Project kick-off: test robot for vehicle navigation

Our service company maps sites and tests navigation software for other people's off-road vehicles. Borrowing each vehicle is slow and costly. We need one tethered research robot with a ring of sonars and a turning payload deck. It will carry a customer's sensors along the path that a skid-steered, articulated or car-steered vehicle would take. We will build one this year in our own workshop.

**What it must do**
- Carry 680 kg, pressing downward only, with its centre of mass up to 300 mm off the deck's centre and 300 mm above the deck.
- Offer a round deck at least 1.8 m across and no higher than 1.1 m, with M10 threads on the 152.4 mm grid of our fixtures.
- Move off in any direction without turning the payload first. Deck and direction of travel each turn without end, with power and signals reaching the deck throughout.
- Travel at 1.8 m/s, and turn both the direction of travel and the deck at 90 degrees/s. The loaded deck reaches that rate in 0.5 s.
- Stop within 1.5 m from full speed when loaded, without tipping, and hold on a 6 degree ramp with the power off.
- Take a range reading at least every 18 degrees all round.

**Limits**
- Stay inside a 2.4 m circle, loose cables apart.
- Weigh at most 1,500 kg empty, for our fork truck.
- Clear 80 mm obstacles between the wheels.
- Work in a dry hall, on concrete and packed soil.
- Run on 230 V three-phase, 35 A. Supply and host cables come from the hall's overhead carrier.
- Have emergency stops to EN ISO 13850, on the robot and in the operator's hand.
- Our machine tables are 1.5 m wide.

Parts and workshop hours should stay near €90,000. Processes and suppliers are open.

## Design

**1. What the floor sees**

A sum over the pieces gives 1,325 kg empty, against a budget of 1,200 kg. I size with the higher figure, so 2,005 kg loaded. With the payload offset toward one front corner, that corner carries 46%, or 9.0 kN.

**2. Moving off in any direction**

Two driven wheels with castors must turn the chassis before going sideways. Three independently steered and driven corners would need six motors and amplifiers, kept aligned by software. I link three corners instead: one belt steers them all and another drives them all. Two motors suffice, and a third turns the deck.

Four corners would put the tipping line further out, but need springing to keep every wheel down. Three always stand. Their steering axes lie on a 711 mm radius, so the tipping line is 711 × sin 30° = 355 mm from the centre.

**3. Steering on the spot without ploughing**

Each corner has two 420 mm tyres, 185 mm either side of its steering axis, with a differential between them. They roll round the axis, and only the contact patches scrub: 0.8 × 19.7 kN × 0.05 m ≈ 790 N m for all six. The drive is rated at 1,800 N m. One wide tyre per corner would scrub over a longer lever.

A 9 kW motor turns at 3,000 rpm. Through 180:1 and 48:52 teeth, that gives 15.4 rpm, or 92 degrees/s. Its amplifier is limited to 14 N m, because full torque would overload the 2,500 N m reducer. At the steering's peak of 2,500 N m, the 52-tooth sprockets (115.9 mm pitch radius) see 21.6 kN, or 188 N per mm of belt. That calls for polyurethane with carbon cords, not rubber.

**4. Drive through the steering axis**

A drive tube runs inside each steering tube to a 15:45 bevel pair. The 11 kW motor gives 3,000 / 20 × 80/48 / 3 = 83 rpm at the axles, or 1.83 m/s. Rated axle torque is 1,000 N m, so 4.8 kN at the tyres. Accelerating the loaded robot at 1 m/s² on soil takes about 3.3 kN, the motor's rotor included.

If one pair has all the grip, it can push with the full peak of 1,400 / 0.21 = 6.7 kN. The steering tube then bends by 6.7 kN × 0.528 m = 3.5 kN m at its lower bearing. At 95 mm outside and 63.5 mm inside, that is 52 MPa in S355. Tapered bearings 193 mm apart carry it.

Steering rolls each housing round its pinion, so the controller must turn the drive motor along with it.

**5. A brake weak enough not to tip it**

With the payload at its limits, the common centre of mass lies 165 mm toward the tipping line and 851 mm up. The robot tips at (355 − 165) / 851 × 9.81 = 2.2 m/s². A 40 N m motor brake would stop it at 3.4 m/s². I choose 18 N m: × 20 × 48/80 × 3 / 0.21 m = 3.09 kN, or 1.54 m/s² loaded. The motor's rotor acts like 350 kg more, so 15 N m would take 1.53 m to stop the robot. A 6 degree ramp pulls with 2.06 kN.

**6. A wide deck on a small bearing**

A slewing ring near the rim would be a costly special. A standard 490 mm ring alone lets the deck sag: a quarter of the payload on an outer thread, 569 mm beyond the ring's screws, bends a 600 mm wide strip by about 4 mm. So six bought castors, wheels up, carry the rim on an 875 mm radius. Shims bring them all to bear.

The deck is 19.05 mm aluminium 6061, about 160 kg. Steel of that thickness would add 300 kg and break the mass limit. At 1,981 mm it is wider than our tables, so it is two like halves, screwed to two splice plates and the ring. Welding the seam would warp them. The ring's seat and the rollers' track are skimmed 0.5 mm deep. The seam's 0.4 mm chamfer disappears within that depth, so the rollers cross it flush.

Payload and deck have about 330 kg m², taking the payload's mass at a mean radius of 0.6 m. Reaching 90 degrees/s in 0.5 s takes 1.0 kN m, plus about 0.4 kN m for the motor's rotor and 0.1 kN m of roller drag. The motor gives 14.3 × 40 × 96/20 = 2.7 kN m before losses, and the drive is rated at 2.0 kN m.

**7. Frame, belts and cabinets in one circle**

A 12.7 mm S355 plate, 672 mm above the floor, carries the motors underneath and the belts on top. Steering sprockets end at 823 mm, drive pulleys start at 827 mm, and the deck's top is at 990 mm. Square and rectangular S235 tube makes the frame. Each steering sleeve is held by a plate above and a gusset below the side tubes.

Two cabinets hang on the rear sides, about 35 mm clear of the tyres' sweep. One holds amplifiers and mains, the other the computer.

**8. Seeing all round, and keeping cables whole**

Twenty-four sonars stand every 15 degrees, eight to each of three boards in a turret box. A 36-circuit slip ring feeds the deck.

Motor cables hang in loops under the cross beam. Encoder cables leave the other cabinet. The tethers are clamped in a cleat and leave above the tyres. Three stop buttons and the operator's own open both channels of a safety relay, which drops two contactors in series and the brakes' supply.

**9. Making**

- Frame: sawn tube and laser-cut plate, welded and painted.
- Sleeves, steering tubes: turned S355. Sleeve seats are finished with the gusset welded on, because the whole frame won't fit a mill.
- Differential housings: sand-cast iron on one core. Milled from solid, each would start as a 90 kg block.
- Covers, cage cups and lids: turned C45.
- Half shafts, drive tubes, idler axles: turned 42CrMo4. The deck pinion is hobbed from the same steel.
- Thrust washers and pads: phosphor bronze.
- Idlers: turned 6061. Sonar holders: sawn 6061 angle.
- Deck halves: routed 6061. Splice and mounting plates: laser-cut 6061.
- Turret box: laser-cut 5052, its tub bent. Cabinets: laser-cut and bent steel.
- Circuit boards: FR4, etched and fitted with components.
- Bought: motors, reducers, bevel gears, bearings, belts and their toothed wheels, slewing ring, castors, road wheels, slip ring, electrical units.

**10. Assembly and service**

1. Weld and mill the ring stand and the sleeve corners, then weld the frame.
2. Build cages and covers, close the housings, and set the cage bearings with shims.
3. Add pinion and drive tube, and set the backlash with shims. Then add steering tube and wheels.
4. Raise each module into its sleeve. Fit upper bearing, snap ring, sprocket and pulley.
5. Fit reducers, motors, idlers and belts. Set the wheel pairs parallel in the flange slots.
6. Fit slewing ring, slip ring and castors, then cabinets, deck and turret.

A module comes out downward in the reverse order, with the frame raised about 0.4 m.

**11. Check against the brief**

- Payload 680 kg: tyres met on even ground, at 460 kg on the worst, or 585 kg in a stop by the brake, against 1,000 kg. On rough soil, one tyre of a pair may briefly carry 920 kg, which a ply rating for 900 kg would miss. In a stop there it may be 1,170 kg: the tyre's maker must allow that at 1.8 m/s, or a stronger tyre is needed. Deck and rollers to be load-tested.
- Deck: met, 1,981 mm across, top at 990 mm, 72 payload threads on the grid, four of them under the turret box.
- Any direction, endless turning, power to the deck: met by the layout.
- Speeds, one at a time: met at 92 degrees/s steering and 94 degrees/s deck. Travel comes to 1.83 m/s on unloaded tyres. For 1.8 m/s they must keep a rolling radius of 206.3 mm under load, which is to be measured; otherwise the drive motor's pulley needs more teeth. Full travel and full steering together mean about 3 m/s² sideways, which would tip the robot with its payload at the limits. The controller holds the sum to 1 m/s², or to 1.3 m/s² during a stop. At full travel, 1 m/s² leaves 31 degrees/s of steering. Whether the brief wants both full rates together is still to be asked; if so, the robot needs a wider stance.
- Deck in 0.5 s: met by calculation.
- Stop: met by calculation on the controller's ramp. For stops it is 1.3 m/s², which takes 1.29 m; the 1 m/s² of normal travel would take 1.7 m. By the brake it is to be tested: 3.09 kN stops 2,355 kg, rotor included, in 1.28 m, which leaves 0.12 s for it to close. A slower brake would risk missing 1.5 m. Tipping margin 2.2 against 1.54 m/s². The loaded stop must be tested from low speed upward.
- Ramp: met, 3.09 against 2.06 kN.
- Sonar step: met, 15 degrees.
- Circle: met, 2.14 m over the tether plugs, doors shut.
- Mass: met by calculation, 1,325 kg against 1,500 kg, to be weighed.
- Ground clearance: not shown yet. It is 92 mm under the housings on unloaded tyres, which leaves 12 mm for their squash and for sinking into soil. If a fully loaded trial takes more, firmer or larger tyres are needed.
- Dry hall, concrete and soil: lugged tyres suit both. Cabinet cooling to be tested.
- Supply: to be tested. 230 V, 35 A gives 13.9 kVA, but the motors add up to 24.5 kW. They cannot all run at full power together. The controller caps their joint shaft power at 7 kW. With an efficiency of 0.85 and a power factor of 0.7, both assumed, that draws 11.8 kVA and leaves 2.1 kVA for the rest. The cap is to be corrected by the measured current. Speeding up at full travel takes about 3.3 kN × 1.83 m/s = 6.0 kW at the tyres, which leaves 1 kW for the gears' losses. Travel alone isn't slowed if they stay within that, which needs a sum from the suppliers' efficiencies. How far the cap slows combined moves has to be worked out.
- Emergency stops: three fitted, each on a 60 mm yellow plate, because EN ISO 13850 asks for a yellow background. The operator's own is a bought hand-held button in a yellow case, with two normally closed contacts, on a cable at the host's end of the tether. It is supplied with the robot and isn't drawn. All are to be tested, and the stop circuit's performance level, at least c by that standard, is to be calculated.
- 1.5 m tables: met by the split deck, each half 991 mm wide.
- €90,000: not costed. Suppliers' prices and workshop hours must be added up before release. Two linked drives, the small slewing ring, bought castors and stock tube serve it.

One weak spot remains in the making: the sleeves' last weld lies 33 mm from a finished bearing seat. It is a stitched fillet, and the seat must be measured afterwards.

design.py (build123d, millimetres) builds the pieces and their assembly, and ends with product, the parts list, where each made piece names the folder of its shop programs. Its other words: bodies: what moves as one, the first standing still; joins: how the copies of a body hold; joints: a tree, each at 0 in the pose drawn; stops: copies that meet at the end of a range; couples: gears, screws, belts and cables; rolls: how it runs on the floor; cables: drawn only; order: each copy with the way it comes from, and how far; show: about six seconds of the product at work; along: threaded on before the wire is fixed; carries: the load of its use; yearly: how many are made in a year; spec: the ratings, loads, sizes and flows of such a product; drives: what moves each axis; tools: tool points with their payload; tolerances: datums, sizes and fits that matter, by piece. Part 1 of 5:

FILE: design.py
"""A tethered synchro-drive testbed with three twin-wheel modules and a turning sonar deck."""

import math

from build123d import *


# ---------------------------------------------------------------- main sizes
DECK_D, DECK_T, DECK_Z = 1981, 19.05, 971  # DECK_Z: the plane of the slewing ring's seat and the rollers' track
SKIM, SKIM_W, SKIM_SEAT_R = 0.5, 50, 208  # both are skimmed into the underside in one set-up
DECK_UNDER = DECK_Z - SKIM
DECK_ANGLE, STEER_ANGLE = -14, -31
CORNER_R = 711  # circle of the steering axes
CORNERS = {"right": -30, "rear": 90, "left": 210}
TYRE_D, TYRE_W, TYRE_AT, LUGS, LUG_H = 420, 150, 185, 24, 15  # TYRE_AT: from the steering axis
AXLE_Z = TYRE_D / 2
PAYLOAD_KG = 680  # its centre of mass within 300 of the deck's axis, and 300 above the deck at most
EDGE_BREAK = 0.4  # chamfer on the cut edges that a hand meets, where a piece is too large to tumble

# ---------------------------------------------------------------- frame
PLATE_Z, PLATE_T, RIB_T, WALL, TUBE_R = 672, 12.7, 9.53, 4.76, 8
PLATE_TOP = PLATE_Z + PLATE_T
BEAM_W, BEAM_H, POST_W, CROSS_W = 76.2, 101.6, 63.5, 50.8
FRONT_Y, FRONT_LEN, CHEEK_LEN, CHEEK_ANGLE = -870, 624, 485, 30
SIDE_OUT, SIDE_LEN, STUB_LEN, STUB_AT = 565, 1360, 160, 600  # outer face of the triangle's sides
CROSS_Y, PLATE_BACK, TONGUE_Y, TONGUE_X = -98, -185, -64, 240
LAND = 8  # plate left beside a tube for the weld bead
VENT_D = 5  # vents of closed tubes
SLEEVE_D, SLEEVE_BORE, SLEEVE_Z, SLEEVE_H = 177.8, 127, 512, 225
SLEEVE_END_D, WELD_GAP = 172, 0.4  # its turned ends pass plate and gusset with this gap all round, and its shoulders stand between the two
GUSSET_Z = PLATE_Z - BEAM_H - RIB_T
RING_OD, RING_ID, RING_T, RING_TOP = 540, 280, 19.05, 915
RING_PLATE, SLEW_BORE, PILOT_PLAY = 25.4, 320, 0.2  # the plate is faced down round a pilot for the slewing ring
RING_CLAMP_PCD, RING_CLAMP_D = 296, 6.6  # holes inside the pilot that hold it on the mill
BRACE_SLOPE, BRACE_TOP_R = 40, 215
BRACE_LEN = (RING_TOP - RING_T - PLATE_TOP) / math.sin(math.radians(BRACE_SLOPE))
COLLAR_D, COLLAR_WALL, COLLAR_H = 323.85, 9.53, 65
PEDESTAL_W, PEDESTAL_H, PEDESTAL_LEN = 152.4, 60.325, 90
ROLLER_Z = PLATE_Z + BEAM_H + PEDESTAL_H  # top of pedestals and shelves
RAIL_TOP = ROLLER_Z - PLATE_T
POST_LEN = RAIL_TOP - POST_W - PLATE_TOP
ROLLER_R, ROLLER_D, ROLLER_W = 875, 100, 38
PEDESTAL_ANGLES, SHELF_SKEW = (-63, -117), 36  # skew: from a side's normal to its rollers
SHELF_N, SHELF_T = ROLLER_R * math.cos(math.radians(SHELF_SKEW)), ROLLER_R * math.sin(math.radians(SHELF_SKEW))
SHELF_PAD = (100, 130)
CASTOR_BASE, CASTOR_HOLES, CASTOR_SHIM = (85, 105, 5), (60, 80), 1.9  # the shims are chosen at assembly so that all rollers bear
BRIDGE_W, BRIDGE_LEN, BRIDGE_T = 70, 400, 6.35
LOOP_X, LOOP_W, LOOP_T, LOOP_DROP, LOOP_LAP = (-350, 60, 350), 31.75, 3, 50, 22  # cable loops under the cross beam
CLIP_BORE, CLIP_T, CLIP_W, CLIP_REACH = 20, 1.5, 12.7, 19  # P-clips of the encoder cables
GUSSET_CLIPS, GUSSET_CLIP_WAY = [(28, 156), (-90, 60)], 129  # their screws under the corner gusset, and the way from screw to cable
STAY_AT, STAY_W, STAY_LEN, STAY_CLIPS = (110, -262), 38, 350, [(0, -190), (0, -330)]  # leads those cables down behind the drive motor

# ---------------------------------------------------------------- belt drives
STEER_MOTOR, DRIVE_MOTOR = (-120, -630), (170, -460)
STEER_IDLER, DRIVE_IDLER = (-335, -450), (218, -266)
STEER_IDLER_WAY, DRIVE_IDLER_WAY = 65, math.degrees(math.atan2(-DRIVE_IDLER[1], -DRIVE_IDLER[0]))  # the ways that tighten the belts
IDLER_SLOTS = [(STEER_IDLER, STEER_IDLER_WAY, -120, 15, 37), (DRIVE_IDLER, DRIVE_IDLER_WAY, -21, 5, 22)]  # idler, way, travel back and forth, width
STEER_PITCH, STEER_TEETH, STEER_MOTOR_TEETH, STEER_BELT = 14, 52, 48, (115, 4.5)  # belt: width, back
DRIVE_PITCH, DRIVE_TEETH, DRIVE_MOTOR_TEETH, DRIVE_BELT = 8, 48, 80, (62, 3)
BELT_STRETCH = 0.002  # of a belt's length under its pretension
SPROCKET_Z, SPROCKET_H, SPROCKET_HUB, MOTOR_SPROCKET_HUB = 691, 132, (59, 126), (26, 126)
PULLEY_Z, PULLEY_H, PULLEY_HUB = 827, 74, (0, 65)
STEER_IDLER_D, DRIVE_IDLER_D = (190, 236, 5), (100, 120, 2)  # drum, flanges, their thickness
DRIVE_IDLER_Z, DRIVE_IDLER_H = PULLEY_Z + 3, PULLEY_H - 6
STEER_IDLER_SEATS, DRIVE_IDLER_SEATS = ("6310", 20, 100), ("6208", 6, 44)  # the bearings and their undersides
STEER_FOOT, DRIVE_FOOT, TAIL, IDLER_THREAD = (170, 20), (100, 14), (36, 22), 34  # diameter and height of the axles' feet and of the tail in the slot
SLIDE_T, LUG, JACK_AT, JACK_DROP, JACK_LEN = 25, (100, 36, 15.88), 150, 17, 110  # the steering idler's jack screw
DRAW_Z, DRAW_SEAT, DRAW_LEN, DRAW_THREAD = RING_TOP - 8, (19, 15), 110, 38  # the drive idler's draw bolt
STEER_RATIO, DRIVE_RATIO, DECK_RATIO = 180, 20, 40
REDUCER_FLANGE, REDUCER_SPIGOT, REDUCER_PCD, REDUCER_D = 300, 230, 265, 220
OUTPUT_SHAFTS = {"Steering": (60, 18, 4.4), "Drive": (50, 14, 3.8), "Deck": (50, 14, 3.8)}  # diameter, and the hub's DIN 6885 keyway
STEER_MOTOR_Z, DRIVE_MOTOR_Z, DECK_MOTOR_Z = 531, 506, 506  # motor flanges
MOTOR_FLANGE_T, MOTOR_SHAFT, ROUND_MOTOR_D, SQUARE_MOTOR_W = 14, 28, 140, 200
ROUND_FLANGE, SQUARE_FLANGE = (165, 130, 10), (215, 180, 12)  # IEC FF165 and FF215: bolt circle, spigot, thread
MOTOR_LEN = {"Steering": (247, 62, 44), "Drive": (199, 30, 30), "Deck": (190, 30, 30)}  # stator, brake, encoder
END_WASHER_D, END_WASHER_T = 74, 8

# ---------------------------------------------------------------- deck drive
MODULE, RING_TEETH, PINION_TEETH, BACKLASH = 5, 96, 20, 0.6
PINION_ANGLE, PINION_Z, PINION_W = -107, 923, 37
PINION_R = MODULE * (RING_TEETH + PINION_TEETH) / 2
MESH_TRAVEL = 2  # the reducer slides so far each way in slots, to set the backlash; the slots' flanks bear the teeth's push
SLEW_INNER_PCD, SLEW_OUTER_PCD, SLEW_SCREWS, SLEW_RACE_R, SLEW_H = 352, 432, 12, 196, 46
SLIP_D, SLIP_LEN, SLIP_PCD, SLIP_ROTOR_PCD, SLIP_GAP, DECK_HOLE = 90, 130, 120, 70, 2, 40
GRID, GRID_R = 152.4, (360, 830)  # payload holes M10, outside the sweep of the pinion's washer and the index switch; bolts may stand 8 below the deck
SPLICE_W, SPLICE_T, SPLICE_R, SPLICE_PITCH, SPLICE_ROWS, SPLICE_Y = 120, 12.7, (360, 835), 105, 5, 35  # plates under the deck's seam
SWITCH_REACH, SWITCH_SPAN, SWITCH_ROOT_R, SWITCH_ANGLE, HOME_R, HOME_AIM = 78, 30, 259, 135, 105, 18
SWITCH_STANDOFF = 6.5  # from the face that carries the dog, which is 5 high

# ---------------------------------------------------------------- wheel module; z from the axle, y along it
BEARINGS = {"32019": (95, 145, 32), "32018": (90, 140, 32), "3008": (40, 68, 21), "3307": (35, 80, 34.9), "6011": (55, 90, 18), "6208": (40, 80, 18), "6310": (50, 110, 27)}
LIGHT_PRESS, PRESS, HEAVY_PRESS = 0.01, 0.02, 0.04  # interference of bearing seats: light for rings that stand still to their load, heavy in aluminium and under the robot's weight
SLIDING_SEAT = 0.02  # play of the cage bearings' outer rings in the covers, within H7
# DIN 471, SW and DIN 472 rings: groove, thickness, groove width
RINGS = {35: (33, 1.5, 1.6), 36: (34, 1.75, 1.85), 40: (37.5, 1.75, 1.85), 50: (47, 2, 2.15), 85: (82.6, 2.5, 2.65), 90: (87.6, 2.5, 2.65), 115: (112.6, 2.5, 2.65), 80: (83.5, 2.5, 2.65)}
KEYS = {"Steering key": (22, 9, 50, 6), "Drive key": (10, 8, 45, 5), "Axle key": (8, 7, 32, 4)}  # DIN 6885: width, height, length, depth in the shaft
KEY_SIDES = {"Steering key": (1, -1), "Drive key": (1,), "Axle key": (1, -1)}
NOSE_TOP, NOSE_D, NOSE_FLANGE_T, FLANGE_D, FLANGE_T, FLANGE_PCD, FLANGE_BOLTS, SLOT_SWING = 185, 112, 18, 175, 14.5, 140, 8, 3
FLANGE_PLATE = 15.88  # faced to FLANGE_T after welding
NOSE_BEARING_Z, NOSE_PASSAGE, LEAD_IN = NOSE_TOP - 46, 71, 1
# Shim packs, chosen at assembly and drawn at their middle thickness. Under the pinion's bearing: its mounting distance. Over it: the spigot's clamp on that bearing.
# Under the two covers: their sum gives the cage 0.05 of end float, and moving one across sets 0.15 to 0.25 of backlash.
# Under the tube's snap ring: 0 to 0.05 of end play in the two tapered bearings
SHIM_T, COVER_SHIM, COLUMN_SHIM = 1, 0.91, 2
NOSE_FLOOR = NOSE_BEARING_Z - SHIM_T
GUSSET_H, TUBE_D, TUBE_BORE, TUBE_TOP, SPROCKET_BORE = 65, 104, 63.5, 615, 85
LOWER_BEARING_Z, SHIELD_T = SLEEVE_Z - AXLE_Z, 0.5
UPPER_BEARING_TOP = LOWER_BEARING_Z + SLEEVE_H
UPPER_BEARING_Z, TUBE_RING_Z = UPPER_BEARING_TOP - BEARINGS["32018"][2], UPPER_BEARING_TOP + SHIELD_T + COLUMN_SHIM
SPROCKET_SEAT = [SPROCKET_Z - AXLE_Z + z for z in SPROCKET_HUB]
PULLEY_SEAT = [PULLEY_Z - AXLE_Z + z for z in PULLEY_HUB]
TOP_BEARING_Z = TUBE_TOP - BEARINGS["3008"][2]
INNER_D, INNER_BORE, INNER_FOOT, INNER_TOP, PULLEY_BORE = 44.45, 19.05, NOSE_TOP + 1, PULLEY_SEAT[1] + 7, 36
STEM_D, STEM_TOP, STEM_PIN_Z, STEM_PIN_D, STEM_PIN_LEN = 28, NOSE_TOP + 53, NOSE_TOP + 26, 10, 40
BARREL_R, BARREL_IN, BARREL_HALF, BARREL_FLANGE_R, BARREL_RIB_R, BARREL_RIB_Y, BARREL_BORE = 107, 97, 78, 115, 118, 25, 186
COVER_D, COVER_T, COVER_PCD, COVER_SCREWS, COVER_THREAD, HORN_D, HORN_END = 224, 12, 208, 6, 16, 100, 184
COVER_SEAT = BARREL_HALF + COVER_SHIM
COVER_FACE, FILLER_R, FILLER_D = COVER_SEAT + COVER_T, 80, 10  # a grease plug M10 x 1 in each cover
BEVEL_MODULE, BEVEL_ANGLE, BEVEL_PLAY = 4, 22.5, 0.15
CROWN_TEETH, BEVEL_TEETH, SIDE_TEETH, PLANET_TEETH = 45, 15, 18, 12
CAGE_D, CAGE_BORE, CAGE_FLOOR, CAGE_FLANGE_D, CAGE_FLANGE_T, CAGE_PCD, CAGE_SCREWS = 115, 92.2, 33.7, 172, 8, 148, 6
CROWN_BACK, CAGE_BEARING_Y, SIDE_HUB_D, SIDE_HUB_END, CROSS_PIN = 50, 69, 44, 58, (16, 110)
CROWN_THREAD, THRUST_PLAY = 11, 0.1
SIDE_WASHER, PLANET_PAD = (64, 1.52), (28.575, 32, 6.35)  # bronze thrust faces behind the gears
PAD_Z = CAGE_BORE / 2 - PLANET_PAD[2]
WHEEL_BEARING_Y, SHAFT_END, SHAFT_D, SEAL_Y, SEAL_D, SEAL_W = 150, 19, 30, 174, 50, 8
HUB_D, HUB_T, HUB_FACE, HUB_PILOT, HUB_PCD, DISC_T = 135, 12, 205, 66, 101.6, 4  # wheel of 4 on 4 in
RIM_SEAT_R, RIM_FLANGE_R, RIM_W = 101.6, 116, 110  # 4.33R-8 rim
KEY_AT = {"Steering key": SPROCKET_SEAT[0] + 28, "Drive key": PULLEY_SEAT[0] + 28, "Axle key": 40}

# ---------------------------------------------------------------- cabinets; x outward from the back, y along the front
CAB_W, CAB_D, CAB_H, CAB_Z, CAB_SHIFT = 560, 345, 630, 250, 55
SHEET, LIP, DOOR_H, MOUNT_T, MOUNT_W, MOUNT_H = 2.28, 32, 408, 6.35, 470, 590
LIP_Y = 262
HANGER_LEN, HANGER_W, HANGER_T, HANGER_PITCH, PAD_W = 660, 50.8, 6.35, 240, 38
GLAND_HOLE, BUTTON_HOLE, CLINCH_HOLE, STUD_HOLE = 25.5, 22.5, 6.4, 5
STOP_PLATE = (60, 1)  # diameter and thickness of the yellow plates under the stop buttons
GLANDS = [(235, 530), (285, 530), (155, 455), (155, 400), (100, 455)]  # x, z on the end toward the powertrain
HALL_GLAND = (100, 400)  # on the amplifiers' cabinet only
FAN_W, FAN_T, FAN_HOLES, GRILLE = 120, 38, 105, (96, 7, 10.5, 10)  # slots: length, width, pitch, count
# For each cabinet: fans on its +y end, and the end and places of its other grilles. The amplifiers' air comes in at the far end,
# crosses their fins, and is drawn out past the braking resistor.
FANS, VENTS = ([(240, 100), (240, 260)], [(165, 130)]), ((-1, [(140, 130), (250, 130), (165, 500)]), (1, [(165, 500)]))
PANEL_SCREW_Z, HINGE_Z, HINGE_SPAN, KNUCKLE, DOOR_SWING = (430, 608), (80, 330), 40, (4.5, -4.5), 115
LATCHES, LATCH_LEN, CAM_REACH = [(220, 60), (220, 350)], 18, 42
CAM_W, CAM_RAMP, CAM_PAINT = 16, (6, 2), 0.25  # the cam's lead-in, and its room for four coats of paint
SHELL_STUD, DOOR_STUD, PANEL_STUD = (290, 250), (-200, 250), (-165, 440)  # earth studs
CLEAT_AT, CLEAT, CLEAT_SPAN, TETHERS = (70, 330), (100, 40, 38), 84, [(28, -20), (20, 20)]  # tethers: diameter, place in the cleat
MOUNT_SCREWS = [(y, z) for y in (-220, 220) for z in (35, 465)]
INLETS, INLET_HOLE, INLET_HOLES = [(-65, 535), (60, 535)], 66, 80
BREAKER_AT, METER_AT, STOP_AT, LAMP_AT = (185, 555), (185, 465), (-190, 535), (-120, 535)
RESET_AT, READY_AT = (-114, 452), (-215, 452)
BREAKER_CUT, BREAKER_SPAN, METER_CUT, METER_SPAN = (60, 36), 84, (44, 24), 62
# units on the mounting plates: width, length between the screws' tabs, height
UNITS = {"Servo amplifier": (110, 300, 220), "Braking resistor": (80, 300, 100), "Contactor": (75, 110, 110), "Power supply": (90, 125, 110), "Logic supply": (65, 125, 110),
         "Control breaker": (36, 85, 70), "Safety relay": (45, 100, 115), "Terminal block": (40, 160, 45), "Card cage": (266, 400, 210), "Gyro": (60, 60, 70), "Gyro supply": (45, 90, 40), "Sonar controller": (110, 170, 26)}
TAB, TAB_T = 14, 2
AMPLIFIER_LAYOUT = [*[("Servo amplifier", y, 215, 0) for y in (-180, -55, 70)], ("Braking resistor", 195, 215, 0),
                    ("Contactor", -170, 530, 0), ("Power supply", 15, 530, 0), ("Terminal block", 20, 420, 90), ("Control breaker", 90, 530, 0), ("Contactor", -85, 530, 0)]
CONTROLLER_LAYOUT = [("Card cage", 0, 205, 90), ("Logic supply", 150, 510, 0), ("Terminal block", -85, 400, 90), ("Safety relay", -100, 520, 0)]
INTERLOCK_AT, STANDOFF_H = (-20, 520), 10
BOARD_W, BOARD_L, BOARD_T, BOARD_INSET = 70, 90, 1.6, 4.5

# ---------------------------------------------------------------- deck fittings
SONARS, SONAR_R, SONAR_FACE = 24, 985, 38.4
HOLDER_W, HOLDER_EYE_Z, HOLDER_EYE_D, HOLDER_SCREWS = 50.8, 28, SONAR_FACE + 0.3, [(30, -15), (30, 15)]
TURRET_X, TURRET_L, TURRET_W, TURRET_H, TURRET_T, TURRET_LIP = 345, 410, 254, 162, 3.04, 26
TURRET_PLUGS, TURRET_PLUG_Z = (-110, 10), 115
TURRET_PLATE = (380, 196)
TURRET_BOLTS = [(k * GRID - TURRET_X, y * GRID) for k in (1.5, 2.5) for y in (-0.5, 0.5)]
TURRET_SCREWS = [(x, y) for x in (-150, 150) for y in (-111, 111)]
TURRET_LAYOUT = [("Terminal block", -170, 0, 0), ("Gyro", -108, 0, 0), ("Gyro supply", 120, 70, 90)]
SONAR_BOARDS = [(x, -12) for x in (-32, 48, 128)]
LID_LAYOUT, LID_STOP, LID_LAMP, LID_HOLE = [("Sonar controller", -80, 15, 90)], (-173, -72), (150, -60), 20


# ================================================================ geometry helpers
def polar(r, angle):
    return r * math.cos(math.radians(angle)), r * math.sin(math.radians(angle))


def ring_of(pcd, count, start=0, centre=(0, 0)):
    """Points of a bolt circle."""
    return [(centre[0] + x, centre[1] + y) for x, y in (polar(pcd / 2, start + 360 * k / count) for k in range(count))]


def turned(point, angle):
    c, s = polar(1, angle)
    return point[0] * c - point[1] * s, point[0] * s + point[1] * c


def corners_of(w, h):
    return [(x * w / 2, y * h / 2) for x, y in ((-1, -1), (1, -1), (1, 1), (-1, 1))]


def both_sides(half):
    """An outline from its right half."""
    return half + [(-x, y) for x, y in reversed(half)]


def broken(points):
    """Corners (r, z) of a half section; a third number is the chamfer at that corner."""
    out = []
    for before, here, after in zip(points[-1:] + points, points, points[1:] + points[:1]):
        for other in (before, after) if len(here) > 2 else ():
            f = here[2] / math.dist(here[:2], other[:2])
            out.append((here[0] + f * (other[0] - here[0]), here[1] + f * (other[1] - here[1])))
        out += [here] * (len(here) == 2)
    return out


def outline(points, plane=Plane.XY, radius=0):
    with BuildSketch(plane) as sketch:
        area = sum(a[0] * b[1] - a[1] * b[0] for a, b in zip(points, points[1:] + points[:1]))
        Polygon(*(points if area > 0 else points[::-1]), align=None)
        if radius:
            fillet(sketch.vertices(), radius)
    return sketch.sketch


def half_section(points):
    return outline(broken(points), Plane.XZ)


def disc(d, z0, z1, bore=0, edge=0):
    """Half section of a plain round or ring."""
    lead = (edge,) * bool(edge)
    return [(bore / 2, z0), (d / 2, z0, *lead), (d / 2, z1, *lead), (bore / 2, z1)]


def ring_groove(d, z):
    """Corners of the DIN 471 or 472 groove that starts at z on the diameter d, in rising order."""
    root, _, width = RINGS[d]
    return [(d / 2, z), (root / 2, z), (root / 2, z + width), (d / 2, z + width)]


def pressed(section, shafts=(), bores=(), by=PRESS):
    """The half section with the interference of its bearing seats, which are named by their diameters."""
    shift = {**{d / 2: by / 2 for d in shafts}, **{d / 2: -by / 2 for d in bores}}
    return [(r + shift.get(r, 0), *rest) for r, *rest in section]


def bent_strip(points, t, plane):
    """Section of sheet whose outer face follows the points, turning left, with an inside radius of t."""
    ways = [(Vector(b) - Vector(a)).normalized() for a, b in zip(points, points[1:])]
    lefts = [Vector(-w.Y, w.X) * t for w in ways]
    inner = [Vector(p) + (a + b if 0 < k < len(ways) else a) for k, (p, a, b) in enumerate(zip(points, lefts[:1] + lefts, lefts + lefts[-1:]))]
    with BuildSketch(plane) as sketch:
        with BuildLine():
            FilletPolyline(*points, radius=2 * t)
            FilletPolyline(*inner, radius=t)
            Line(points[0], inner[0])
            Line(points[-1], inner[-1])
        make_face()
    return sketch.sketch


def holes(points, d, plane=Plane.XY):
    with BuildSketch(plane) as sketch:
        with Locations(*points):
            Circle(d / 2)
    return sketch.sketch


def slab(w, h, plane=Plane.XY, radius=0, at=((0, 0),)):
    with BuildSketch(plane) as sketch:
        with Locations(*at):
            RectangleRounded(w, h, radius) if radius else Rectangle(w, h)
    return sketch.sketch


def rims(part):
    """The outlines of a part's lowest and highest face."""
    faces = part.faces().filter_by(Plane.XY).sort_by(Axis.Z)
    return faces[0].outer_wire().edges() + faces[-1].outer_wire().edges()


def break_edges(edges, edge):
    """With edge 0 the piece stays as laser or saw leaves it."""
    if edge:
        chamfer(edges, edge)


def keyseats(key, shaft_d):
    """Floors of the closed keyseats on the +x side, or on the +x and -x sides, of a shaft along z."""
    width, _, length, depth = KEYS[key]
    with BuildSketch(*[Plane((s * (shaft_d / 2 - depth), 0, KEY_AT[key]), (0, 0, 1), (s, 0, 0)) for s in KEY_SIDES[key]]) as sketch:
        SlotOverall(length, width)
    return sketch.sketch


def keyed_bore(d, width, over, sides=(1,), plane=Plane.XY):
    with BuildSketch(plane) as sketch:
        Circle(d / 2)
        with Locations(*[(s * (d / 2 + over) / 2, 0) for s in sides]):
            Rectangle(d / 2 + over, width)
    return sketch.sketch


def involute(r, base):
    angle = math.acos(min(base / r, 1))
    return math.tan(angle) - angle


def spur_outline(teeth, plane, root_r=0):
    """Involute teeth of the deck drive, one of them on +x."""
    pitch = MODULE * teeth / 2
    base, root, tip = pitch * math.cos(math.radians(20)), pitch - 1.25 * MODULE, pitch + MODULE
    half = lambda r: math.degrees((math.pi * MODULE - BACKLASH) / 4 / pitch + involute(pitch, base) - involute(r, base))
    low = max(base, root)
    flank = [low + (tip - low) * f for f in (0, 0.15, 0.4, 0.7, 1)]
    with BuildSketch(plane) as sketch:
        with BuildLine():
            for k in range(teeth):
                a, b = 360 * k / teeth, 360 * (k + 1) / teeth
                for side in (-1, 1):
                    Spline(*[polar(r, a + side * half(r)) for r in flank])
                    if low > root:
                        Line(polar(root, a + side * half(low)), polar(low, a + side * half(low)))
                RadiusArc(polar(tip, a - half(tip)), polar(tip, a + half(tip)), -tip)
                RadiusArc(polar(root, a + half(low)), polar(root, b - half(low)), -root)
        make_face()
        if root_r:
            fillet([v for v in sketch.vertices() if math.hypot(v.X, v.Y) < root + 0.01], root_r)
    return sketch.sketch


def upright(y=0.0):
    """The plane at y whose sketch coordinates are x and z; it faces -y."""
    return Plane.XZ.offset(-y)


CORNER_XY = {name: polar(CORNER_R, angle) for name, angle in CORNERS.items()}
CORNER_T = CORNER_R * math.sin(math.radians(60))  # along a side, from its middle
DECK_MOTOR = polar(PINION_R, PINION_ANGLE)
CUT = dict(mode=Mode.SUBTRACT)
THROUGH = dict(amount=400, both=True, mode=Mode.SUBTRACT)


# ================================================================ frame
# sawn tubes along x: width, height, length, cut at the start, cut at the end
MITRE_X = BEAM_W / 2 * math.tan(math.radians(CHEEK_ANGLE / 2))
SIDE_IN = SIDE_OUT - BEAM_W
TUBES = {"Front beam": (BEAM_W, BEAM_H, FRONT_LEN - 2 * MITRE_X, {"mitre": CHEEK_ANGLE / 2}, {"mitre": -CHEEK_ANGLE / 2}),
         "Cheek beam": (BEAM_W, BEAM_H, CHEEK_LEN - MITRE_X, {"mitre": CHEEK_ANGLE / 2}, {}),
         "Side member": (BEAM_W, BEAM_H, SIDE_LEN, {}, {}),
         "Stub": (BEAM_W, BEAM_H, STUB_LEN, {}, {}),
         "Cross beam": (CROSS_W, BEAM_W, 2 * (SIDE_IN - CROSS_Y / 2) / math.cos(math.radians(30)), {"mitre": 30}, {"mitre": -30}),
         "Post": (POST_W, POST_W, POST_LEN, {}, {}),
         "Rail": (POST_W, POST_W, SIDE_LEN, {}, {}),
         "Brace": (POST_W, POST_W, BRACE_LEN, {"bevel": BRACE_SLOPE - 90}, {"bevel": BRACE_SLOPE - 90})}
PAD_HOLES = [(k * HANGER_PITCH, 0) for k in (-1, 0, 1)]
RAIL_HOLES = [(x - CAB_SHIFT, y) for x, y in PAD_HOLES]


def box_tube(name, vent=False, bored=(), edge=0):
    w, h, length, start, end = TUBES[name]
    with BuildPart() as tube:
        with BuildSketch(Plane.YZ):
            RectangleRounded(w, h, TUBE_R)
            RectangleRounded(w - 2 * WALL, h - 2 * WALL, TUBE_R - WALL, **CUT)
        extrude(amount=length / 2 + h, both=True)
        for x, cut, keep in ((-length / 2, start, Keep.TOP), (length / 2, end, Keep.BOTTOM)):
            lean = [-math.tan(math.radians(cut.get(word, 0))) for word in ("mitre", "bevel")]
            split(bisect_by=Plane((x, 0, 0), z_dir=(1, *lean)), keep=keep)
        break_edges([e for face in tube.faces().filter_by(Plane.YZ) for e in face.edges()], edge)
        if vent:
            extrude(holes([(0, 0)], VENT_D), amount=-h, **CUT)
        if bored:
            extrude(holes(bored, 9), amount=h, **CUT)
    return tube.part


def make_front_beam():
    return box_tube("Front beam", vent=True)


def make_cheek_beam():
    return box_tube("Cheek beam")


def make_side_member():
    return box_tube("Side member", edge=EDGE_BREAK)


def make_stub():
    return box_tube("Stub")


def make_cross_beam():
    return box_tube("Cross beam", vent=True)


def make_post():
    return box_tube("Post", vent=True)


def make_rail():
    return box_tube("Rail", bored=RAIL_HOLES, edge=EDGE_BREAK)


def make_hanger_pad():
    """Welded on the rail, whose wall is too thin for a thread"""
    with BuildPart() as pad:
        extrude(slab(2 * HANGER_PITCH + 60, PAD_W, radius=3), amount=RIB_T)
        extrude(holes(PAD_HOLES, 8), **THROUGH)
    return pad.part


def make_cable_loop():
    w, h = CROSS_W / 2 + LOOP_T, LOOP_T + LOOP_DROP + LOOP_LAP
    with BuildPart() as loop:
        extrude(bent_strip([(-w, h), (-w, 0), (w, 0), (w, h)], LOOP_T, Plane.YZ), amount=LOOP_W / 2, both=True)
    return loop.part


def make_cable_stay(edge=EDGE_BREAK):
    """Its edge y = 0 is welded under the plate."""
    with BuildPart() as stay:
        extrude(slab(STAY_W, STAY_LEN, at=[(0, -STAY_LEN / 2)]), amount=RIB_T)
        break_edges(rims(stay), edge)
        extrude(holes(STAY_CLIPS, 5), **THROUGH)
    return stay.part


def make_cable_clip():
    """Its screw stands at the origin, and the cables run along y."""
    eye = [(CLIP_REACH, CLIP_BORE / 2 + CLIP_T)]
    with BuildPart() as clip:
        extrude(holes(eye, CLIP_BORE + 2 * CLIP_T, upright()), amount=CLIP_W / 2, both=True)
        extrude(slab(CLIP_REACH + 4, CLIP_W, at=[(CLIP_REACH / 2 - 4, 0)]), amount=CLIP_T)
        extrude(holes(eye, CLIP_BORE, upright()), **THROUGH)
        extrude(holes([(0, 0)], 5.5), **THROUGH)
    return clip.part


def make_jack_lug():
    """Its edge y = 0 is welded under the plate."""
    with BuildPart() as lug:
        extrude(outline(both_sides([(LUG[0] / 2, 0), (LUG[0] / 2, LUG[1] / 3), (LUG[0] / 5, LUG[1])])), amount=LUG[2])
        extrude(holes([(0, JACK_DROP)], 16), **THROUGH)
    return lug.part


def make_brace():
    return box_tube("Brace", vent=True)


def make_beam_cap():
    with BuildPart() as cap:
        extrude(slab(BEAM_W, BEAM_H, radius=TUBE_R), amount=WALL)
    return cap.part


def on_cheek(along, inward):
    """A point measured from the outer corner between front beam and right cheek."""
    x, y = turned((along, inward), CHEEK_ANGLE)
    return FRONT_LEN / 2 + x, FRONT_Y + y


def idler_slots():
    with BuildSketch() as sketch:
        for idler, way, back, forth, width in IDLER_SLOTS:
            with Locations(Vector(idler) + Vector(polar((back + forth) / 2, way))):
                SlotCenterToCenter(forth - back, width, rotation=way)
    return sketch.sketch


def make_powertrain_plate(edge=EDGE_BREAK):
    outer, inner, end, foot = SIDE_OUT + LAND, SIDE_IN - 3 * LAND, SIDE_LEN / 2 + LAND, SHELF_T - POST_W
    half = [on_cheek(2 * MITRE_X, BEAM_W), on_cheek(CHEEK_LEN + WALL, BEAM_W), on_cheek(CHEEK_LEN + WALL, 0), on_cheek(CHEEK_LEN + 3 * PLATE_T, 0),
            turned((outer, -end), 30), turned((outer, -foot), 30), turned((inner, -foot), 30), ((inner - PLATE_BACK / 2) / math.cos(math.radians(30)), PLATE_BACK),
            (TONGUE_X + TONGUE_Y - PLATE_BACK, PLATE_BACK), (TONGUE_X, TONGUE_Y)]
    motors = [STEER_MOTOR, DRIVE_MOTOR]
    with BuildPart() as plate:
        extrude(outline(both_sides(half)), amount=PLATE_T)
        extrude(idler_slots(), **THROUGH)
        break_edges(plate.edges().filter_by(Axis.Z, reverse=True), edge)
        extrude(holes([CORNER_XY["right"], CORNER_XY["left"]], SLEEVE_END_D + 2 * WELD_GAP), **THROUGH)
        extrude(holes(motors, REDUCER_SPIGOT + 0.6), **THROUGH)
        extrude(holes([p for c in motors for p in ring_of(REDUCER_PCD, 6, centre=c)], 13.5), **THROUGH)
        with BuildSketch():
            for places, width in (([DECK_MOTOR], REDUCER_SPIGOT + 0.6), (ring_of(REDUCER_PCD, 6, centre=DECK_MOTOR), 13.5)):
                with Locations(*places):
                    SlotCenterToCenter(2 * MESH_TRAVEL, width, rotation=PINION_ANGLE)
        extrude(**THROUGH)
    return plate.part


def corner_plate(reach, tail, thickness, edge, tapped=()):
    """Plate round a sleeve, x outward along the corner's radius; it laps both sides as far back as reach."""
    outer = SIDE_OUT + LAND
    half = [turned((outer, SIDE_LEN / 2 + LAND), -60), turned((outer, reach), -60), tail]
    with BuildPart() as plate:
        extrude(outline([(x - CORNER_R, y) for x, y in half + [(x, -y) for x, y in reversed(half)]], radius=10), amount=thickness)
        break_edges(rims(plate), edge)
        extrude(holes([(0, 0)], SLEEVE_END_D + 2 * WELD_GAP), **THROUGH)
        if tapped:
            extrude(holes(tapped, 5), **THROUGH)
    return plate.part


def make_rear_plate(edge=EDGE_BREAK):
    return corner_plate(380, (400, -160), PLATE_T, edge)


def make_corner_gusset(edge=EDGE_BREAK):
    return corner_plate(STUB_AT - STUB_LEN / 2 - LAND, (585, -90), RIB_T, edge, GUSSET_CLIPS)


def sleeve_section(stock=0):
    """stock: what the lathe leaves in both seats, which are finished when the corner gusset has been welded on.
    The only later seam is a stitched 6 mm fillet under the plate, 33 below the upper seat."""
    (_, low, low_w), (_, high, high_w), end, shoulder = BEARINGS["32019"], BEARINGS["32018"], SLEEVE_END_D / 2, PLATE_Z - SLEEVE_Z
    low, high, floor, roof = low - 2 * stock, high - 2 * stock, low_w - stock, SLEEVE_H - high_w + stock
    section = [(low / 2, 0, 1 + stock), (end, 0, 1), (end, shoulder - BEAM_H), (SLEEVE_D / 2, shoulder - BEAM_H), (SLEEVE_D / 2, shoulder), (end, shoulder), (end, SLEEVE_H, 1), (high / 2, SLEEVE_H, 1 + stock),
               (high / 2, roof), (SLEEVE_BORE / 2 + 2, roof), (SLEEVE_BORE / 2 + 2, SLEEVE_H - high_w - 1), (SLEEVE_BORE / 2, SLEEVE_H - high_w - 4),
               (SLEEVE_BORE / 2, low_w + 8), (SLEEVE_BORE / 2 + 4, low_w + 1), (SLEEVE_BORE / 2 + 4, floor), (low / 2, floor)]
    return pressed(section, bores=(low, high), by=HEAVY_PRESS)


def round_piece(section):
    with BuildPart() as piece:
        revolve(half_section(section), Axis.Z)
    return piece.part


def make_sleeve():
    return round_piece(sleeve_section())


CASTOR_SCREWS = corners_of(*CASTOR_HOLES)
SHELF_HOLES = [turned(p, -SHELF_SKEW) for p in CASTOR_SCREWS]
SHELF_SWITCH = [(CORNER_R / 2 - SHELF_N + x, SHELF_T - CORNER_T + y) for s in (-1, 1) for x, y in [turned((HOME_R + SWITCH_REACH, s * SWITCH_SPAN / 2), HOME_AIM)]]


def make_shelf():
    """Carries a roller outside the rail; its origin lies under the roller."""
    inner, pad = SIDE_OUT - POST_W - SHELF_N, [turned(p, -SHELF_SKEW) for p in corners_of(*SHELF_PAD)[1:]]
    with BuildPart() as shelf:
        extrude(outline([(inner, pad[0][1]), *pad, (inner, pad[2][1])], radius=8), amount=PLATE_T)
        extrude(holes(SHELF_HOLES, 8), **THROUGH)
        extrude(holes(SHELF_SWITCH, 5), **THROUGH)
    return shelf.part


def make_shelf_rib():
    reach, drop = SHELF_N - SIDE_OUT + 30, RAIL_TOP - PLATE_TOP - 12
    with BuildPart() as rib:
        extrude(outline([(0, 0), (0, -drop), (15, -drop), (reach, -15), (reach, 0)]), amount=RIB_T)
    return rib.part


def make_pedestal():
    """Channel along x with its back on z = 0 and its legs toward +z."""
    with BuildPart() as pedestal:
        with BuildSketch(Plane.YZ):
            Rectangle(PEDESTAL_W, PEDESTAL_H, align=(Align.CENTER, Align.MIN))
            with Locations((0, RIB_T)):
                Rectangle(PEDESTAL_W - 2 * RIB_T, PEDESTAL_H, align=(Align.CENTER, Align.MIN), **CUT)
        extrude(amount=PEDESTAL_LEN / 2, both=True)
        extrude(holes(CASTOR_SCREWS, 8), **THROUGH)
    return pedestal.part


def make_castor_shim():
    with BuildPart() as shim:
        extrude(slab(*CASTOR_BASE[:2], radius=8), amount=CASTOR_SHIM)
        extrude(holes(CASTOR_SCREWS, 9), **THROUGH)
    return shim.part


def make_ring_wall():
    return round_piece(disc(COLLAR_D, 0, COLLAR_H, COLLAR_D - 2 * COLLAR_WALL))


SLEW_INNER = ring_of(SLEW_INNER_PCD, SLEW_SCREWS, 15)
SLEW_OUTER = ring_of(SLEW_OUTER_PCD, SLEW_SCREWS, 15)
RING_CLAMPS = ring_of(RING_CLAMP_PCD, 8, 22.5)
RING_SWITCH = [turned((SWITCH_ROOT_R, s * SWITCH_SPAN / 2), SWITCH_ANGLE) for s in (-1, 1)]
DRAW_FACE = Plane((*polar(-RING_OD / 2, DRIVE_IDLER_WAY), DRAW_Z - RING_TOP + RING_T), (0, 0, 1), (*polar(-1, DRIVE_IDLER_WAY), 0))  # where the draw bolt enters the ring flange's edge


def make_ring_flange():
    """Seat and pilot are milled, flat within 0.1, when braces and bridge have been welded on."""
    pilot = (SLEW_BORE - PILOT_PLAY) / 2
    with BuildPart() as flange:
        revolve(half_section([(RING_ID / 2, 0), (RING_OD / 2, 0), (RING_OD / 2, RING_T), (pilot, RING_T), (pilot, RING_PLATE, LEAD_IN), (RING_ID / 2, RING_PLATE)]), Axis.Z)
        extrude(holes([DECK_MOTOR], 80), **THROUGH)  # passes the pinion's shaft
        extrude(holes(SLEW_INNER, 10), **THROUGH)
        extrude(holes(RING_CLAMPS, RING_CLAMP_D), **THROUGH)
        extrude(holes(RING_SWITCH, 5), **THROUGH)
        extrude(holes([(0, 0)], 10, DRAW_FACE), amount=-DRAW_THREAD, **CUT)
        extrude(holes([(0, 0)], 8.5, DRAW_FACE), amount=-DRAW_THREAD - 4, **CUT)
    return flange.part


SLIP_SCREWS = ring_of(SLIP_PCD, 3)


def make_slip_ring_bridge():
    with BuildPart() as bridge:
        with BuildSketch():
            Rectangle(BRIDGE_LEN, BRIDGE_W)
            Circle(SLIP_PCD / 2 + 15)
        extrude(amount=BRIDGE_T)
        extrude(holes([(0, 0)], SLIP_D + 0.6), **THROUGH)
        extrude(holes(SLIP_SCREWS, 5), **THROUGH)
    return bridge.part


def make_switch_arm():
    with BuildPart() as arm:
        extrude(outline([(-9, -24), (9, -24), (SWITCH_REACH + 13, -13), (SWITCH_REACH + 13, 13), (9, 24), (-9, 24)], radius=4), amount=WALL)
        extrude(holes([(0, -SWITCH_SPAN / 2), (0, SWITCH_SPAN / 2)], 5.5), **THROUGH)
        extrude(holes([(SWITCH_REACH, 0)], 12), **THROUGH)
    return arm.part


# ================================================================ wheel module
SHIM_Z = NOSE_BEARING_Z + BEARINGS["3307"][2]
SPIGOT_Z, NOSE_SEAT = SHIM_Z + SHIM_T, BEARINGS["3307"][1] - PRESS
FLANGE_TOP, TUBE_SPIGOT = NOSE_TOP + FLANGE_T, NOSE_SEAT - 0.03
FLANGE_SCREWS = ring_of(FLANGE_PCD, FLANGE_BOLTS, 180 / FLANGE_BOLTS)
COVER_HOLES, FILLER = ring_of(COVER_PCD, COVER_SCREWS), [polar(FILLER_R, 180 / COVER_SCREWS)]
CAGE_HOLES = ring_of(CAGE_PCD, CAGE_SCREWS, 30)
HUB_HOLES = ring_of(HUB_PCD, 4, 45)


def steering_tube_section():
    """The upper cone has no shoulder: it is drawn down its seat by the shims under the snap ring. The sprocket goes on warm."""
    (low, _, low_w), high = BEARINGS["32019"], BEARINGS["32018"][0]
    spigot, seat, hub = TUBE_SPIGOT / 2, BEARINGS["3008"][1] / 2, SPROCKET_BORE / 2
    section = [(TUBE_BORE / 2, SPIGOT_Z), (spigot, SPIGOT_Z, 1), (spigot, FLANGE_TOP), (TUBE_D / 2, FLANGE_TOP), (TUBE_D / 2, LOWER_BEARING_Z - SHIELD_T, 0.5),
               (low / 2, LOWER_BEARING_Z - SHIELD_T), (low / 2, LOWER_BEARING_Z + low_w + 2), (low / 2 - 0.5, LOWER_BEARING_Z + low_w + 4),
               (low / 2 - 0.5, UPPER_BEARING_Z - 10), (high / 2, UPPER_BEARING_Z - 4), *ring_groove(high, TUBE_RING_Z),
               (high / 2, SPROCKET_SEAT[0], 0.5), (hub, SPROCKET_SEAT[0]), *ring_groove(SPROCKET_BORE, SPROCKET_SEAT[1]), (hub, TUBE_TOP, 1),
               (seat, TUBE_TOP, 0.5), (seat, TOP_BEARING_Z - 1), (TUBE_BORE / 2, TOP_BEARING_Z - 1)]
    return pressed(pressed(section, (low, high), (2 * seat,)), (SPROCKET_BORE,), by=HEAVY_PRESS)


def make_steering_tube():
    with BuildPart() as tube:
        revolve(half_section(steering_tube_section()), Axis.Z)
        extrude(keyseats("Steering key", SPROCKET_BORE), amount=20, **CUT)
    return tube.part


def make_steering_flange():
    """Its slots let the three wheel pairs be set parallel. Its underside is faced square to the journals after welding."""
    with BuildPart() as flange:
        with BuildSketch():
            Circle(FLANGE_D / 2)
            Circle(BEARINGS["3307"][1] / 2 + 0.2, **CUT)
            with PolarLocations(FLANGE_PCD / 2, FLANGE_BOLTS, 180 / FLANGE_BOLTS):
                SlotCenterToCenter(FLANGE_PCD * math.radians(SLOT_SWING), 14, rotation=90, **CUT)
        extrude(amount=FLANGE_T)
    return flange.part


def make_tube_gusset():
    foot = (FLANGE_D - TUBE_D) / 2 - 3
    with BuildPart() as gusset:
        extrude(outline([(6, 0), (foot, 0), (foot, 8), (6, GUSSET_H), (0, GUSSET_H), (0, 6)]), amount=RIB_T)
    return gusset.part


def drive_tube_section():
    """The pulley goes on warm."""
    journal = BEARINGS["3008"][0] / 2
    section = [(STEM_D / 2, INNER_FOOT, 1), (INNER_D / 2, INNER_FOOT, 1), (INNER_D / 2, TOP_BEARING_Z, 0.5), (journal, TOP_BEARING_Z), (journal, PULLEY_SEAT[0], 0.5),
               (PULLEY_BORE / 2, PULLEY_SEAT[0]), *ring_groove(PULLEY_BORE, PULLEY_SEAT[1]), (PULLEY_BORE / 2, INNER_TOP, 1),
               (INNER_BORE / 2, INNER_TOP), (INNER_BORE / 2, STEM_TOP + 3), (STEM_D / 2, STEM_TOP + 3)]
    return pressed(pressed(section, (2 * journal,)), (PULLEY_BORE,), by=HEAVY_PRESS)


def make_drive_tube():
    with BuildPart() as tube:
        revolve(half_section(drive_tube_section()), Axis.Z)
        extrude(keyseats("Drive key", PULLEY_BORE), amount=20, **CUT)
        extrude(holes([(0, STEM_PIN_Z)], STEM_PIN_D, Plane.YZ), **THROUGH)
    return tube.part


def blended(points, plane, low, high, radius):
    """An outline whose corners between the heights low and high are rounded."""
    with BuildSketch(plane) as sketch:
        Polygon(*points, align=None)
        fillet([v for v in sketch.vertices() if low < v.Y < high], radius)
    return sketch.sketch


def housing_body():
    """The outside of the casting, parted at x = 0."""
    neck = NOSE_TOP - NOSE_FLANGE_T
    half = [(BARREL_R, BARREL_RIB_Y - 7), (BARREL_RIB_R, BARREL_RIB_Y - 4), (BARREL_RIB_R, BARREL_RIB_Y + 4), (BARREL_R, BARREL_RIB_Y + 7),
            (BARREL_R, BARREL_HALF - 32), (BARREL_FLANGE_R, BARREL_HALF - 24), (BARREL_FLANGE_R, BARREL_HALF), (0, BARREL_HALF)]
    nose = [(0, 60), (NOSE_D / 2, 60), (NOSE_D / 2, neck - 2), (FLANGE_D / 2, neck), (FLANGE_D / 2, NOSE_TOP), (0, NOSE_TOP)]
    with BuildPart() as body:
        revolve(blended([(r, -y) for r, y in reversed(half)] + half, Plane.XY, 1 - BARREL_HALF, BARREL_HALF - 1, 3), Axis.Y)
        revolve(blended(nose, Plane.XZ, 61, NOSE_TOP - 1, 4), Axis.Z)
        fillet(body.edges(Select.NEW), 3)
        with BuildPart():  # web from the flange down to the barrel
            extrude(outline(both_sides([(BARREL_R - 6, 20), (BARREL_R - 2, 40), (FLANGE_D / 2 - 7, neck + 4)]), upright()), amount=10, both=True)
            extrude(outline(both_sides([(1, -8), (BARREL_R, -5), (BARREL_R, 5), (1, 8)])), amount=NOSE_TOP, mode=Mode.INTERSECT)
    return body.part


def housing_room(stock=0.0, beyond=0.0):
    """The inside; with stock and prints it is the core."""
    half = [(BARREL_IN, BARREL_HALF - 30), (BARREL_BORE / 2 - stock, BARREL_HALF - 22 + 2 * stock), (BARREL_BORE / 2 - stock, BARREL_HALF + beyond), (0, BARREL_HALF + 1.2 * beyond)]
    with BuildPart() as room:
        revolve(outline(half + [(r, -y) for r, y in reversed(half)]), Axis.Y)
        revolve(half_section([(0, 0), (NOSE_PASSAGE / 2, 0), (NOSE_PASSAGE / 2, NOSE_TOP + beyond), (0, NOSE_TOP + 1.1 * beyond)]), Axis.Z)
    return room.part


def make_differential_housing():
    """Holds semi-fluid gear grease, which is filled and drained by the covers' plugs."""
    body, room = housing_body(), housing_room()
    with BuildPart() as housing:
        add(body)
        add(room, **CUT)
        extrude(holes([(0, 0)], NOSE_SEAT, Plane.XY.offset(NOSE_FLOOR)), amount=NOSE_TOP, **CUT)
        for face, d in ((Plane.XY.offset(NOSE_TOP), NOSE_SEAT), (upright(-BARREL_HALF), BARREL_BORE), (upright(BARREL_HALF).reverse(), BARREL_BORE)):
            with Locations(face):
                Cone(d / 2 - 2 * LEAD_IN, d / 2 + LEAD_IN, 3 * LEAD_IN, align=(Align.CENTER, Align.CENTER, Align.MAX), **CUT)
        extrude(holes(FLANGE_SCREWS, 12, Plane.XY.offset(NOSE_TOP)), amount=-NOSE_FLANGE_T - 4, **CUT)
        for side in (-1, 1):
            face = upright(side * BARREL_HALF)
            extrude(holes(COVER_HOLES, 8, face), amount=side * COVER_THREAD, **CUT)
            extrude(holes(COVER_HOLES, 6.8, face), amount=side * (COVER_THREAD + 4), **CUT)
    return housing.part


ORING_AT, ORING_CORD = BARREL_HALF - 4, 2
COVER_SPIGOT, ORING_ROOT = BARREL_BORE - 0.1, BARREL_BORE - 1.6 * ORING_CORD

def axle_cover_section():
    """The cage bearing's outer ring stands still to its load, so the cover slides over it by hand, and comes off again to change the shims."""
    (_, ring, cage_w), (_, wheel, wheel_w) = BEARINGS["6011"], BEARINGS["6208"]
    spigot, root, face, cage = COVER_SPIGOT / 2, ORING_ROOT / 2, COVER_FACE, ring + SLIDING_SEAT
    return pressed([(cage / 2, CAGE_BEARING_Y, 1), (spigot, CAGE_BEARING_Y, 1),
                    (spigot, ORING_AT - 1.325), (root, ORING_AT - 1.325), (root, ORING_AT + 1.325), (spigot, ORING_AT + 1.325), (spigot, COVER_SEAT),
                    (COVER_D / 2, COVER_SEAT, 0.5), (COVER_D / 2, face, 1), (68, face), (HORN_D / 2, face + 40), (HORN_D / 2, HORN_END, 1),
                    (wheel / 2, HORN_END, 1), *ring_groove(wheel, WHEEL_BEARING_Y + wheel_w)[::-1], (wheel / 2, WHEEL_BEARING_Y),
                    (35.5, WHEEL_BEARING_Y), (35.5, CAGE_BEARING_Y + cage_w), (cage / 2, CAGE_BEARING_Y + cage_w)], bores=(wheel,))


def make_axle_cover():
    with BuildPart() as cover:
        revolve(half_section(axle_cover_section()), Axis.Z)
        extrude(holes(COVER_HOLES, 9), **THROUGH)
        extrude(holes(FILLER, FILLER_D), **THROUGH)
    return cover.part


def make_cover_shim():
    with BuildPart() as shim:
        revolve(half_section(disc(COVER_D, 0, COVER_SHIM, BARREL_BORE + 0.5)), Axis.Z)
        extrude(holes(COVER_HOLES, 9), **THROUGH)
    return shim.part


def make_filler_plug():
    with BuildPart() as plug:
        revolve(half_section([(0, -8), (FILLER_D / 2, -8, 0.6), (FILLER_D / 2, 0), (7, 0), (7, 3, 0.5), (0, 3)]), Axis.Z)
        extrude(hexagon(5, Plane.XY.offset(3)), amount=-5, **CUT)
    return plug.part


SHAFT_FIT = SHAFT_D - 0.03


def half_shaft_section():
    seat, _, width = BEARINGS["6208"]
    back, end = HUB_FACE - HUB_T, SHAFT_FIT / 2
    return pressed([(0, SHAFT_END), (end, SHAFT_END, 1), (end, SIDE_HUB_END + 2), (18, SIDE_HUB_END + 8), (18, WHEEL_BEARING_Y - 12), (seat / 2, WHEEL_BEARING_Y - 7),
                    *ring_groove(seat, WHEEL_BEARING_Y - RINGS[seat][2]), (seat / 2, WHEEL_BEARING_Y + width), (SEAL_D / 2, WHEEL_BEARING_Y + width, 1),
                    (SEAL_D / 2, back, 3), (HUB_D / 2, back, 0.5), (HUB_D / 2, HUB_FACE, 0.5), (HUB_PILOT / 2, HUB_FACE), (HUB_PILOT / 2, HUB_FACE + 8, 1), (0, HUB_FACE + 8)], (seat,))


def make_half_shaft():
    with BuildPart() as shaft:
        revolve(half_section(half_shaft_section()), Axis.Z)
        extrude(keyseats("Axle key", SHAFT_D), amount=20, **CUT)
        extrude(holes(HUB_HOLES, 12), **THROUGH)
    return shaft.part


TRUNNION_R, TRUNNION_END, TRUNNION_BORE = BEARINGS["6011"][0] / 2, CAGE_BEARING_Y + BEARINGS["6011"][2], SIDE_HUB_D + 0.1
CAGE_JOINT, LID_SPIGOT = CROWN_BACK + CAGE_FLANGE_T, CAGE_BORE - 0.04


def cage_cup_section():
    """A snap ring round its middle keeps the cross pin in."""
    wall = CAGE_D / 2 - 0.02
    groove = [(min(r, wall), z) for r, z in ring_groove(CAGE_D, -RINGS[CAGE_D][2] / 2)]
    return pressed([(TRUNNION_BORE / 2, -TRUNNION_END, 0.5), (TRUNNION_R, -TRUNNION_END, 1), (TRUNNION_R, -CAGE_BEARING_Y), (TRUNNION_R + 4, -CAGE_BEARING_Y, 0.5),
                    (TRUNNION_R + 4, -CAGE_FLOOR - 12, 3), (wall, -CAGE_FLOOR - 12, 2), *groove, (wall, CROWN_BACK), (CAGE_FLANGE_D / 2, CROWN_BACK, 0.5),
                    (CAGE_FLANGE_D / 2, CAGE_JOINT, 0.5), (CAGE_BORE / 2, CAGE_JOINT, 1), (CAGE_BORE / 2, -CAGE_FLOOR), (TRUNNION_BORE / 2, -CAGE_FLOOR, 1)], (2 * TRUNNION_R,))


def make_cage_cup():
    with BuildPart() as cup:
        revolve(half_section(cage_cup_section()), Axis.Z)
        extrude(holes(CAGE_HOLES, 9), **THROUGH)
        extrude(holes([(0, 0)], CROSS_PIN[0] - PRESS, Plane.YZ), **THROUGH)
    return cup.part


def cage_lid_section():
    face = CAGE_JOINT + CAGE_FLANGE_T
    return pressed([(TRUNNION_BORE / 2, CAGE_FLOOR, 1), (LID_SPIGOT / 2, CAGE_FLOOR, 1), (LID_SPIGOT / 2, CAGE_JOINT), (CAGE_FLANGE_D / 2, CAGE_JOINT, 0.5),
                    (CAGE_FLANGE_D / 2, face, 0.5), (TRUNNION_R + 4, face), (TRUNNION_R + 4, CAGE_BEARING_Y, 0.5), (TRUNNION_R, CAGE_BEARING_Y),
                    (TRUNNION_R, TRUNNION_END, 1), (TRUNNION_BORE / 2, TRUNNION_END, 0.5)], (2 * TRUNNION_R,))


def make_cage_lid():
    with BuildPart() as lid:
        revolve(half_section(cage_lid_section()), Axis.Z)
        with Locations(*[(x, y, CAGE_JOINT + CAGE_FLANGE_T) for x, y in CAGE_HOLES]):
            CounterSinkHole(4.5, HEADS["ISO10642"][8][0] / 2, counter_sink_angle=90)
    return lid.part


def make_side_washer():
    return round_piece(disc(SIDE_WASHER[0], 0, SIDE_WASHER[1], SIDE_HUB_D + 0.4))


def make_planet_pad():
    """Flat toward its planet; its back has the curve of the cage's bore, which keeps it from turning."""
    with BuildPart() as pad:
        extrude(slab(*PLANET_PAD[:2], Plane.XY.offset(PAD_Z)), amount=PLANET_PAD[2])
        extrude(holes([(0, 0)], LID_SPIGOT, upright()), amount=PLANET_PAD[1], both=True, mode=Mode.INTERSECT)
        extrude(holes([(0, 0)], CROSS_PIN[0] + 0.5), **THROUGH)
    return pad.part


def bevel_gear(teeth, mate, face, bore, back, first_gap):
    """A straight bevel gear along +z with its apex at the origin; back: the corners of its hub."""
    cone = math.atan2(teeth, mate)
    along, out = Vector(math.sin(cone), 0, math.cos(cone)), Vector(math.cos(cone), 0, -math.sin(cone))
    length = BEVEL_MODULE * teeth / 2 / along.X
    tip, root, toe = 0.9 * BEVEL_MODULE, -1.2 * BEVEL_MODULE, 1 - face / length
    at = lambda f, high: tuple((along * length + out * high) * f)[::2]
    pitch = length * math.tan(cone)
    base = pitch * math.cos(math.radians(BEVEL_ANGLE))

    def flank(high, side):
        r = pitch + high
        swing = side * ((math.pi * BEVEL_MODULE / 2 + BEVEL_PLAY) / 2 / pitch - involute(pitch, base) + involute(r, base)) / out.X
        p = (along * length + out * high).rotate(Axis.Z, math.degrees(swing))
        return p * (length / p.dot(along))

    def gap(f):
        sides = [[flank(high, side) * f for high in (root, -0.3 * BEVEL_MODULE, 1.4 * tip)] for side in (-1, 1)]
        return Wire([Edge.make_three_point_arc(*sides[0]), Edge.make_line(sides[0][2], sides[1][2]),
                     Edge.make_three_point_arc(*sides[1][::-1]), Edge.make_line(sides[1][0], sides[0][0])])

    cutter = Solid.make_loft([gap(0.85 * toe), gap(1.1)], ruled=True)
    blank = [(bore / 2, at(toe, root - 1)[1]), at(toe, root - 1), at(toe, tip), at(1, tip), at(1, root - 1), *back]
    with BuildPart() as gear:
        revolve(half_section(blank), Axis.Z)
        with PolarLocations(0, teeth, first_gap):
            add(cutter, **CUT)
    return gear.part


def make_crown_wheel():
    teeth = bevel_gear(CROWN_TEETH, BEVEL_TEETH, 28, CAGE_D, [(87, CROWN_BACK), (CAGE_D / 2, CROWN_BACK, 1)], 270)
    with BuildPart() as wheel:
        add(teeth)
        extrude(holes(CAGE_HOLES, 8, Plane.XY.offset(CROWN_BACK)), amount=-CROWN_THREAD, **CUT)
        extrude(holes(CAGE_HOLES, 6.8, Plane.XY.offset(CROWN_BACK)), amount=-CROWN_THREAD - 4, **CUT)  # ends a module under the roots
    return wheel.part


def make_bevel_pinion():
    seat = BEARINGS["3307"][0]
    stem = [(22, 96), (22, NOSE_BEARING_Z), (seat / 2, NOSE_BEARING_Z), *ring_groove(seat, SHIM_Z), (seat / 2, INNER_FOOT - 1, 1),
            (STEM_D / 2 - 0.015, INNER_FOOT - 1), (STEM_D / 2 - 0.015, STEM_TOP, 1), (0, STEM_TOP)]
    teeth = bevel_gear(BEVEL_TEETH, CROWN_TEETH, 28, 0, pressed(stem, (seat,)), 90 + 180 / BEVEL_TEETH)
    with BuildPart() as pinion:
        add(teeth)
        extrude(holes([(0, STEM_PIN_Z)], STEM_PIN_D, Plane.YZ), **THROUGH)
    return pinion.part


def make_side_gear():
    back, (width, height, _, depth) = CAGE_FLOOR - SIDE_WASHER[1] - THRUST_PLAY, KEYS["Axle key"]
    teeth = bevel_gear(SIDE_TEETH, PLANET_TEETH, 14, SHAFT_D, [(31, back), (SIDE_HUB_D / 2, back), (SIDE_HUB_D / 2, SIDE_HUB_END, 1), (SHAFT_D / 2, SIDE_HUB_END, 1)], 0)
    with BuildPart() as gear:
        add(teeth)
        extrude(keyed_bore(SHAFT_D, width, height - depth + 0.3, KEY_SIDES["Axle key"]), **THROUGH)
    return gear.part


def make_planet_gear():
    bore, back = CROSS_PIN[0] + 0.08, PAD_Z - THRUST_PLAY
    return bevel_gear(PLANET_TEETH, SIDE_TEETH, 14, bore, [(17, back), (bore / 2, back)], 90 + 180 / PLANET_TEETH)
